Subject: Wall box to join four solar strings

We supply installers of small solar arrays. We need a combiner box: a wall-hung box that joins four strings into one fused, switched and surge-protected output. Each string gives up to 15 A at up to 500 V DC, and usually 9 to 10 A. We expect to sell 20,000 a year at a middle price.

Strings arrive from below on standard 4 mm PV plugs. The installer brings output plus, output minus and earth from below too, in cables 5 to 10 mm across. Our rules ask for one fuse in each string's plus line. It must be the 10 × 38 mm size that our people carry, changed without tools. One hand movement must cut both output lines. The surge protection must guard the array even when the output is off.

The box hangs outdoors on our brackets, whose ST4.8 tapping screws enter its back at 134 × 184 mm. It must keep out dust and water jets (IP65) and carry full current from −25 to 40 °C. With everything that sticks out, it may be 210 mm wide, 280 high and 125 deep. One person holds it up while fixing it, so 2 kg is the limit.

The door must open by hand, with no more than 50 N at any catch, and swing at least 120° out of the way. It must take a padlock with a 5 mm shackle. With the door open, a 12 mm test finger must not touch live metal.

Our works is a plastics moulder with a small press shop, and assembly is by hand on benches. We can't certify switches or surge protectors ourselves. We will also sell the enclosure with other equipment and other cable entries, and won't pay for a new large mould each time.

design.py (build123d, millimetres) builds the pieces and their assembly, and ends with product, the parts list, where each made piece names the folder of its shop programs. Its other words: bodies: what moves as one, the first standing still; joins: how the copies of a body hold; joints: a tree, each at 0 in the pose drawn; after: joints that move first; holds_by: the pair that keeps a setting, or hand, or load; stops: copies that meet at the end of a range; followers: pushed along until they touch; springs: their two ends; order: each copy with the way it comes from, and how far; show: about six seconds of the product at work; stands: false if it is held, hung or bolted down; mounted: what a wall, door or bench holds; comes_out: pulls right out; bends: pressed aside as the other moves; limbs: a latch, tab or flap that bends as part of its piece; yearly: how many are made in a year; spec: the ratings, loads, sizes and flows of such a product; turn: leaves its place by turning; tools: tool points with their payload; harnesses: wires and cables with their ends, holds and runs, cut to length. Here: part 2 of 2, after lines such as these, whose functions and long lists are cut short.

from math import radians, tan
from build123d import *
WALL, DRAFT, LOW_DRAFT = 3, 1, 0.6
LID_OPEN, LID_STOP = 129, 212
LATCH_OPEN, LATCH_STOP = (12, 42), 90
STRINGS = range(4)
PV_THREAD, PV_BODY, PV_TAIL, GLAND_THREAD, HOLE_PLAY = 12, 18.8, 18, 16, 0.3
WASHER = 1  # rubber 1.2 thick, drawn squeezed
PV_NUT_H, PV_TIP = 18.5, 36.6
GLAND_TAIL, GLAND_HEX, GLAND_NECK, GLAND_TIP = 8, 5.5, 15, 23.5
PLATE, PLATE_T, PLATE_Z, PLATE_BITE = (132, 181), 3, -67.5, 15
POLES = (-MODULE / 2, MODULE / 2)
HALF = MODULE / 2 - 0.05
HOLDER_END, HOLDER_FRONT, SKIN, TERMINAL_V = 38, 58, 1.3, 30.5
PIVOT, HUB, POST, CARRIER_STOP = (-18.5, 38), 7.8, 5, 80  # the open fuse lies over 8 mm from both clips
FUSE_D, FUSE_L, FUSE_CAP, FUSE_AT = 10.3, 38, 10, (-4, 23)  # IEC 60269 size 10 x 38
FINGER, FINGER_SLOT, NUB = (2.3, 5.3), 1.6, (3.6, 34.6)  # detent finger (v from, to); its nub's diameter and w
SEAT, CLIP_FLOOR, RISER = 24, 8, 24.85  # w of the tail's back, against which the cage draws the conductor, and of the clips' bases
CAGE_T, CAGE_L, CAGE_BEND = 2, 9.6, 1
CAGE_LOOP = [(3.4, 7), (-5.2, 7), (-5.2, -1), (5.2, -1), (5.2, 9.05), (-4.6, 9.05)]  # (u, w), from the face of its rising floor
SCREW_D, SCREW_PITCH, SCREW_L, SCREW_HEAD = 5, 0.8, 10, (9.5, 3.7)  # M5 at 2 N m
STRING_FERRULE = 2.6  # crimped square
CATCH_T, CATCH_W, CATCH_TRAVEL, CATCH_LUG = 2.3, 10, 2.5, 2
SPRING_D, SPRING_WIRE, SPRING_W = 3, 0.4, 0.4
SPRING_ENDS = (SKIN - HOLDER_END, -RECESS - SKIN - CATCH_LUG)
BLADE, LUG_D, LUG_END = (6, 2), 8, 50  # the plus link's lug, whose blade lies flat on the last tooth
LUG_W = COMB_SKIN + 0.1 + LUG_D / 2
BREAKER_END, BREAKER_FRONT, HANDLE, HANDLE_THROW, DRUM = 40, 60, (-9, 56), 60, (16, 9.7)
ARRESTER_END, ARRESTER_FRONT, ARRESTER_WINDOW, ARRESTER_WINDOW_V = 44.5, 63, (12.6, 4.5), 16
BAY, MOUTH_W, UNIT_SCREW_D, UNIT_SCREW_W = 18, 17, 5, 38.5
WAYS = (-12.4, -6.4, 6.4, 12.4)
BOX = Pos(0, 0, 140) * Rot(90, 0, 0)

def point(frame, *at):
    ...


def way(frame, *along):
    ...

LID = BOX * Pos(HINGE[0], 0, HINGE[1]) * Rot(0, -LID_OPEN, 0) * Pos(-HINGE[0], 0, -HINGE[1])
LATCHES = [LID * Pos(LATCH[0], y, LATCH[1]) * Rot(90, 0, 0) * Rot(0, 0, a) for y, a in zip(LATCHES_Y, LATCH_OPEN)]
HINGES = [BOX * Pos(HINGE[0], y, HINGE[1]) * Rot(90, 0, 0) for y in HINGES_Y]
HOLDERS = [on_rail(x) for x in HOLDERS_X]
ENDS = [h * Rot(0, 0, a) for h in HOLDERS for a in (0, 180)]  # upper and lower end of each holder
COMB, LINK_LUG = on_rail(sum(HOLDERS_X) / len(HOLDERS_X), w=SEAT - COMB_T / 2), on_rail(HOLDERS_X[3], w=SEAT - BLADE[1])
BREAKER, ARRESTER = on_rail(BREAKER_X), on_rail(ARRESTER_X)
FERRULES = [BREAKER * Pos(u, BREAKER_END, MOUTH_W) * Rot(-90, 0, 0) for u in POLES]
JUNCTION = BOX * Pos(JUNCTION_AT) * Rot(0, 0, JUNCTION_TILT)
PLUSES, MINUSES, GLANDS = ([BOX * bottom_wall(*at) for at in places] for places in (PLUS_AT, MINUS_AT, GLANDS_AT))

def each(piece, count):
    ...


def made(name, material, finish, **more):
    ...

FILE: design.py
def unit(sold_as, *parts):
    """The parts of one bought unit, each as (name, material, finish, grams, threads...)."""
    return {name: {"bought": sold_as, "material": material, "finish": finish, "grams": grams, **({"threads": threads} if threads else {})}
            for name, material, finish, grams, *threads in parts}


def thread(male, d, pitch, start, end, x=0):
    return {"male": male, "d": d, "pitch": pitch, "from": [x, 0, start], "to": [x, 0, end]}


def put(names, come=None, travel=40):
    return {"put": [names] if isinstance(names, str) else names, **({"from": come, "travel": travel} if come else {})}


def group(name, *steps):
    return {"group": name, "steps": list(steps)}


def lead(name, after, net, wire, amps, start, via, end, holds=None):
    via = [point(BOX, *v) if isinstance(v, tuple) else v for v in via]
    return {"name": name, "after": after, "ends": {"a": start, "b": end}, "holds": holds or {},
            "runs": [{"via": ["a", *via, "b"], "dressed": True}], "wires": [[net, "a.1", "b.1", wire, amps]]}


def end_at(on, by, frame, at, out):
    return {"on": on, "by": by, "at": point(frame, *at), "out": way(frame, *out)}


def connector_end(name, frame):
    return {**end_at("Base-1", "MC4", frame, (0, 0, -PV_TAIL + 0.5), (0, 0, -1)), "drawn": name}


RIGHT, LEFT, FRONT, BACK, UP, DOWN = [1, 0, 0], [-1, 0, 0], [0, -1, 0], [0, 1, 0], [0, 0, 1], [0, 0, -1]
OUTWARD, INWARD = way(GLANDS[0], 0, 0, 1), way(GLANDS[0], 0, 0, -1)
# Each lead: free length, then the points in the box that it is dressed along
PLUS_WAYS = [[71, (-63, -49, -28)], [72, (-44, -52, -28)], [73, (-21, -50, -28)], [75, (0, -50, -28)]]
MINUS_WAYS = [[52, (-50, -62, -54)], [44], [44], [51, (-3, -66, -54)]]
PLUS_LINK = [45, (-9.5, 84, -34.5), (-3.5, 87, -39), (2.5, 84, -44)]
MINUS_LINK = [53, (-12, -21, -54), "tie", 217, (58, -35, -62), (69, -31, -65), (70.5, -18, -71.5), (70.5, 20, -72),
              (70.5, 62, -71.5), (69, 76, -64), (56, 81, -61), (32, 87, -58)]
TAPS = [[76, (13, 93, -38), (26, 95.5, -38), (40, 92, -38)], [66, (33, 89, -43), (45, 92, -44), (56, 86, -44)]]
TIE = {"tie": {"tie": "Grid plate-1", "at": point(BOX, 22.5, -27.5, PLATE_Z + 3.4), "along": way(BOX, 1, -0.2, 0)}}
LINK_ENDS, TAP_ENDS = ([end_at(name, "ferrule", frame, at, (0, 0, 1)) for name, frame in zip(("Red ferrule-1", "Black ferrule-1"), FERRULES)]
                       for at in ((-1.2, 2.6, 4), (1.8, -2.6, 4)))
# Links, taps and tie are fitted to the plate before it goes into the box
# The 60 A links are 10 mm2 silicone wire, rated 75 A, and each tap's end is folded double to fill its twin ferrule
HARNESSES = [
    *[lead(f"String {i + 1} minus", "@junction", "DC-", "4 mm2 black", 15, connector_end(f"Minus connector-{i + 1}", MINUSES[i]), MINUS_WAYS[i],
           end_at("Junction bar-1", "ferrule", JUNCTION, (WAYS[i], -2, 0), (0, -1, 0))) for i in STRINGS],
    *[lead(f"String {i + 1} plus", "Junction cap-1", f"PV{i + 1}+", "4 mm2 red", 15, connector_end(f"Plus connector-{i + 1}", PLUSES[i]), PLUS_WAYS[i],
           end_at(f"Terminal cage-{2 * i + 2}", "ferrule", ENDS[2 * i + 1], (0, TERMINAL_V + 3, SEAT - STRING_FERRULE / 2), (0, 1, 0))) for i in STRINGS],
    lead("Plus link", "Red ferrule-1", "DC+", "10 mm2 silicone red", 60,
         end_at("Link lug-1", "ferrule", LINK_LUG, (0, LUG_END - 5, LUG_W), (0, 1, 0)), PLUS_LINK, LINK_ENDS[0]),
    lead("Minus link", "Black ferrule-1", "DC-", "10 mm2 silicone blue", 60,
         {**end_at("Junction bar-1", "ferrule", JUNCTION, (0, 2, 0), (0, 1, 0)), "after": "@junction"}, MINUS_LINK, LINK_ENDS[1], TIE),
    *[lead(f"{pole} tap", "Black ferrule-1", net, f"4 mm2 flex {colour}", 0.01, TAP_ENDS[i], TAPS[i],  # only leakage flows between surges
           end_at("Arrester base-1", "ferrule", ARRESTER, (POLES[i], ARRESTER_END - 5, MOUTH_W + 2), (0, 1, 0)))
      for i, (pole, net, colour) in enumerate((("Plus", "DC+", "red"), ("Minus", "DC-", "black")))],
]
NUMBERS = [i + 1 for i in STRINGS]
CARRIERS = [f"carrier {n}" for n in NUMBERS]
DETENT_BOX = [[FINGER[0] - NUB[0], NUB[1] - NUB[0], -HALF], [FINGER[1] + FINGER_SLOT / 2, HOLDER_FRONT - 2, HALF]]
UNLATCHED, LATCHED = ({f"latch {i + 1}": to - a for i, a in enumerate(LATCH_OPEN)} for to in (60, 0))

product = {
    "name": "Four-string PV combiner box",
    "yearly": 20000,
    "pieces": {
        **made("Base", "PC V0", "#e4e5e5 plastic"),  # base, lid and latches are a UV-stabilised grade
        **made("Lid", "PC V0", "#e4e5e5 plastic"),
        **made("Gasket", "foam", "black rubber"),  # soft closed-cell EPDM cord, spliced into a ring
        **made("Latch", "PC V0", "#e8e9e9 plastic"),
        **made("Grid plate", "PC V0", "#c4c6c8 plastic"),
        **made("Rail", "steel DC01", "zinc steel"),
        **made("Holder body", "PA6 V0", "#ecebe6 plastic"),
        **made("Holder cover", "PA6 V0", "#ecebe6 plastic"),
        **made("Fuse carrier", "PA6 V0", "#ecebe6 plastic"),
        **made("Fuse clip", "phosphor bronze", "tin", flexible=True),
        **made("Lower fuse clip", "phosphor bronze", "tin", flexible=True),
        **made("Terminal cage", "steel DC01", "zinc steel", threads=[thread(False, SCREW_D, SCREW_PITCH, CAGE_LOOP[0][1] - CAGE_T / 2, CAGE_LOOP[-1][1] + CAGE_T / 2)]),
        **made("Rail catch", "PA6 V0", "#ecebe6 plastic"),
        **made("Catch spring", "stainless steel 304", "stainless steel"),
        **made("Comb busbar", "copper ETP", "tin"),
        **made("Comb cover", "PA6 V0", "#8a5c34 plastic"),
        **made("Junction body", "PA6 V0", "#d2d0cc plastic"),
        **made("Junction cap", "PA6 V0", "#b9b5b1 plastic"),
        **made("Junction bar", "brass C360", "tin"),
        "Rail screw": {"bought": "ISO7045 M4x10"},
        "Plate screw": {"bought": "ISO7045 M4x8"},
        "Insert": {"bought": "INSERT M4x6"},
        "Terminal screw": {"bought": "ISO7045 M5x10"},
        "String screw": {"bought": "ISO4026 M4x8"},
        "Outlet screw": {"bought": "ISO4026 M5x8"},
        **unit("centre-grooved pin ISO 8742 3 x 40, stainless", ("Pin", "stainless steel 304", "stainless steel", 2.2)),
        **unit("cartridge fuse 10 x 38 gPV 15 A 1000 V DC 20 kA", ("Fuse", "porcelain", "nickel", 8)),
        **unit("circuit breaker 2-pole C63 500 V DC 6 kA",
               ("Breaker", "PA6-GF30 V0", "#efede8 plastic", 215), ("Breaker handle", "PA6 V0", "#f5853f plastic", 6),
               ("Breaker flag", "PA6 V0", "#119a52 plastic", 0.1), ("Breaker screw", "steel", "zinc steel", 3)),
        **unit("surge protector type 2 2-pole 1000 V DC 40 kA, plug-in modules",
               ("Arrester base", "PA6-GF30 V0", "#cf1a24 plastic", 110), ("Arrester module", "PA6-GF30 V0", "#cf1a24 plastic", 60),
               ("Arrester flag", "PA6 V0", "#3f9a4c plastic", 0.1), ("Arrester screw", "steel", "nickel", 3)),
        **unit("insulated offset blade lug 10 mm2, blade 6 x 2, red", ("Link lug", "copper", "#d81c24 plastic", 3.5)),
        **unit("insulated twin ferrule 2 x 10 mm2, red", ("Red ferrule", "copper", "#d81c24 plastic", 1.5)),
        **unit("insulated twin ferrule 2 x 10 mm2, black", ("Black ferrule", "copper", "black plastic", 1.5)),
        **unit("PV panel connector male M12, 4 mm pin, 30 A 1000 V DC, IP67",
               ("Plus connector", "PC V0", "black plastic", 6.5, thread(True, PV_THREAD, 1.5, 0, -PV_TAIL)), ("Plus contact", "copper", "tin", 3)),
        **unit("PV panel connector female M12, 4 mm socket, 30 A 1000 V DC, IP67",
               ("Minus connector", "PC V0", "black plastic", 5, thread(True, PV_THREAD, 1.5, 0, -PV_TAIL)), ("Minus contact", "copper", "tin", 3),
               ("Nose seal", "silicone", "black rubber", 0.1)),
        **unit("sealing washer 12 x 18, EPDM", ("Connector washer", "rubber EPDM", "black rubber", 0.2)),
        **unit("cap nut M12 x 1.5 for PV panel connectors", ("Connector nut", "PC V0", "black plastic", 3, thread(False, PV_THREAD, 1.5, 0, PV_NUT_H - 2))),
        **unit("cable gland M16 x 1.5, long thread, cable 4.5 to 10 mm, nylon, IP68",
               ("Gland", "PA6", "white plastic", 3.3, thread(True, GLAND_THREAD, 1.5, WASHER, -GLAND_TAIL)), ("Gland washer", "rubber EPDM", "black rubber", 0.2),
               ("Gland sleeve", "rubber EPDM", "black rubber", 1), ("Dome nut", "PA6", "white plastic", 2.1),
               ("Locknut", "PA6", "white plastic", 1.3, thread(False, GLAND_THREAD, 1.5, -WALL, -WALL - 5))),
    },
    "bodies": {
        "box": ["Base-1"],
        "lid": ["Lid-1", "Gasket-1", "Pin-1", "Pin-2"],
        **{f"latch {n}": [f"Latch-{n}", f"Pin-{n + 2}"] for n in (1, 2)},
        **{f"carrier {n}": [f"Fuse carrier-{n}"] for n in NUMBERS},
        **{f"fuse {n}": [f"Fuse-{n}"] for n in NUMBERS},
        **{f"catch {n}": [f"Rail catch-{n}"] for n in NUMBERS},
        "handle": ["Breaker handle-1"],
    },
    "joins": [
        ["Gasket-1", "Lid-1", "press"],  # dry, into the narrowing groove
        *[[f"Pin-{n}", "Lid-1", "press"] for n in (1, 2)],
        *[[f"Pin-{n + 2}", f"Latch-{n}", "press"] for n in (1, 2)],
        *[[f"Holder body-{n}", f"Holder cover-{n}", "weld"] for n in NUMBERS],  # ultrasonic; the bead that melts is left out
        *[[f"Insert-{n}", "Base-1" if n < 3 else "Grid plate-1", "press"] for n in (1, 2, 3, 4)],  # knurled, and melted in
        ["Comb cover-1", "Comb busbar-1", "overmould"],
        ["Junction body-1", "Grid plate-1", "snap"],
        ["Junction cap-1", "Junction body-1", "snap"],
    ],
    "joints": [
        {"name": "lid", "type": "hinge", "on": "box", "moves": "lid", "at": point(HINGES[0], 0, 0, 0), "axis": DOWN,
         "range": [-LID_OPEN, LID_STOP - LID_OPEN], "after": UNLATCHED, "holds_by": "hand"},
        *[{"name": f"latch {i + 1}", "type": "hinge", "on": "lid", "moves": f"latch {i + 1}", "at": point(LATCHES[i], 0, 0, 0), "axis": DOWN,
           "range": [-a, LATCH_STOP - a], "holds_by": [f"Latch-{i + 1}", "Base-1"]} for i, a in enumerate(LATCH_OPEN)],  # held only when shut
        *[{"name": f"carrier {n}", "type": "hinge", "on": "box", "moves": f"carrier {n}", "at": point(h, 0, *PIVOT), "axis": RIGHT,
           "range": [0, CARRIER_STOP], "holds_by": [f"Fuse clip-{n}", f"Fuse-{n}"]} for n, h in zip(NUMBERS, HOLDERS)],
        *[{"name": f"fuse {n}", "type": "slide", "on": f"carrier {n}", "moves": f"fuse {n}", "at": point(h, 0, *FUSE_AT), "axis": UP,
           "range": [0, FUSE_L], "after": {f"carrier {n}": CARRIER_STOP}, "comes_out": True} for n, h in zip(NUMBERS, HOLDERS)],
        *[{"name": f"catch {n}", "type": "slide", "on": "box", "moves": f"catch {n}", "at": point(h, 0, -TERMINAL_V, -CATCH_T), "axis": DOWN,
           "range": [0, CATCH_TRAVEL]} for n, h in zip(NUMBERS, HOLDERS)],
        {"name": "handle", "type": "hinge", "on": "box", "moves": "handle", "at": point(BREAKER, 0, *HANDLE), "axis": LEFT,
         "range": [0, HANDLE_THROW], "holds_by": ["Breaker-1", "Breaker handle-1"]},
    ],
    "stops": [
        *[{"joint": "lid", "at": a - LID_OPEN, "between": ["Lid-1", "Base-1"]} for a in (0, LID_STOP)],
        *[{"joint": f"latch {i + 1}", "at": to - a, "between": [f"Latch-{i + 1}", "Lid-1"]} for i, a in enumerate(LATCH_OPEN) for to in (0, LATCH_STOP)],
        *[{"joint": f"carrier {n}", "at": a, "between": [f"Fuse carrier-{n}", f"Holder body-{n}"]} for n in NUMBERS for a in (0, CARRIER_STOP)],
        *[{"joint": f"catch {n}", "at": a, "between": [f"Rail catch-{n}", f"Holder body-{n}"]} for n in NUMBERS for a in (0, CATCH_TRAVEL)],
    ],
    "bends": [[f"{clip}-{n}", f"Fuse-{n}"] for n in NUMBERS for clip in ("Fuse clip", "Lower fuse clip")],
    "limbs": [{"name": f"detent {n}", "of": f"Fuse carrier-{n}", "box": DETENT_BOX, "at": point(h, 0, sum(FINGER) / 2, DETENT_BOX[1][1]),
               "axis": RIGHT, "range": [0, 3.5]} for n, h in zip(NUMBERS, HOLDERS)],
    "followers": [{"joint": f"detent {n}", "between": [f"detent {n}", f"Holder body-{n}"], "toward": -1} for n in NUMBERS],
    "springs": [{"copy": f"Catch spring-{n}", "from": ["box", point(h, 0, SPRING_ENDS[0], SPRING_W)],
                 "to": [f"catch {n}", point(h, 0, SPRING_ENDS[1], SPRING_W)]} for n, h in zip(NUMBERS, HOLDERS)],
    "harnesses": HARNESSES,
    "order": [
        *[group(f"{end} terminal {n}", put(f"{clip}-{n}"), put(f"Terminal cage-{k}", come, 15), put(f"Terminal screw-{k}", FRONT))
          for n in NUMBERS for end, clip, k, come in (("upper", "Fuse clip", 2 * n - 1, UP), ("lower", "Lower fuse clip", 2 * n, DOWN))],
        *[group(f"sprung catch {n}", put(f"Rail catch-{n}"), put(f"Catch spring-{n}", FRONT)) for n in NUMBERS],
        *[group(f"drawer {n}", put(f"Fuse carrier-{n}"), put(f"Fuse-{n}", UP, 50)) for n in NUMBERS],
        # The works are laid into the open side of the body; the carrier goes onto its post half open and is swung shut
        *[group(f"holder {n}", put(f"Holder body-{n}"), *[put(f"@{works} {n}", RIGHT) for works in ("upper terminal", "lower terminal", "sprung catch")],
                {**put(f"@drawer {n}", RIGHT), "turn": {"at": point(h, 0, *PIVOT), "axis": RIGHT, "angle": 55}},
                put(f"Holder cover-{n}", RIGHT)) for n, h in zip(NUMBERS, HOLDERS)],
        group("junction", put("Junction body-1"), put("Junction bar-1", FRONT), put(each("String screw", 4) + ["Outlet screw-1"], FRONT)),
        group("comb", put("Comb busbar-1"), put("Comb cover-1", UP), put("Link lug-1", FRONT)),  # the cover is moulded in place
        group("plate", put("Grid plate-1"), put(["Insert-3", "Insert-4"], BACK), put("Rail-1", FRONT), put(each("Rail screw", 2), FRONT),
              put(["Arrester base-1", *each("Arrester screw", 3)], LEFT, 150),
              put(["Breaker-1", "Breaker handle-1", *each("Breaker flag", 2), *each("Breaker screw", 4)], LEFT, 120),
              *[put(f"@holder {n}", LEFT, 90) for n in reversed(NUMBERS)],
              *[put([f"Arrester module-{n}", f"Arrester flag-{n}"], FRONT, 50) for n in (1, 2)],
              put("@comb", UP), put(["Red ferrule-1", "Black ferrule-1"], UP)),  # lug and ferrules come crimped on their wires
        group("lid", put("Lid-1"), put("Gasket-1", way(LID, 0, 0, -1)), put(each("Latch", 2), way(LID, 1, 0, 0)), put("Pin-3", UP, 60), put("Pin-4", DOWN, 60)),
        put("Base-1"),
        put(each("Insert", 2), FRONT, 90),
        put("@plate", FRONT, 100),
        put(each("Plate screw", 2), FRONT, 90),
        put(each("Connector washer", 8), OUTWARD),
        # Each contact is crimped on its lead first, then clicked in from inside the box
        *[put([f"Minus connector-{n}", f"Minus contact-{n}", f"Nose seal-{n}"], OUTWARD) for n in NUMBERS],
        *[put([f"Plus connector-{n}", f"Plus contact-{n}"], OUTWARD) for n in NUMBERS],
        put(each("Connector nut", 8), INWARD, 20),
        *[put(each(piece, 3), OUTWARD) for piece in ("Gland washer", "Gland", "Gland sleeve", "Dome nut")],
        put(each("Locknut", 3), INWARD, 15),
        put("@junction", FRONT),  # it is slid onto its five ferrules and tightened, then snapped down
        put("Junction cap-1", FRONT, 20),
        put("@lid", LEFT),
        put("Pin-1", UP, 60),
        put("Pin-2", DOWN, 60),
    ],
    "show": [
        {"move": dict.fromkeys(CARRIERS, CARRIER_STOP), "seconds": 1},
        {"move": {"fuse 2": 25}, "seconds": 0.5},
        {"move": {"fuse 2": 0}, "seconds": 0.5},
        {"move": dict.fromkeys(CARRIERS, 0), "seconds": 0.8},
        {"move": {"handle": HANDLE_THROW}, "seconds": 0.8},
        {"move": UNLATCHED, "seconds": 0.6},
        {"move": {"lid": -LID_OPEN}, "seconds": 1.5},
        {"move": LATCHED, "seconds": 0.8},
    ],
    "stands": False,
    "mounted": ["Base-1"],
    "spec": {
        "volts": 500, "amps": 60, "hz": 0, "ka": 6, "bil_kv": 4, "watts_lost": 25, "cooling": "AN", "ip": "IP65", "grams": 1800,
        "swap": {"pull": FRONT, "grip": "Fuse carrier-1", "release": "carrier 1", "live": False, "tools": False},  # off load, though the strings stay live
        "mates": [["Rail-1", "DIN rail"], ["Holder body-1", "DIN foot", point(HOLDERS[0], 0, 0, 0), FRONT],
                  ["Fuse-1", "fuse 10x38"], ["Fuse clip-1", "holder 10x38", point(HOLDERS[0], 0, *FUSE_AT), UP], ["Comb busbar-1", "comb"],
                  ["Plus connector-1", "PV male", point(PLUSES[0], 0, 0, PV_TIP), OUTWARD], ["Minus connector-1", "PV female"], ["Gland-1", "gland M16"],
                  ["Base-1", "gland hole M16", point(GLANDS[0], 0, 0, 0), way(GLANDS[0], 0, 0, 1)]],
    },
}
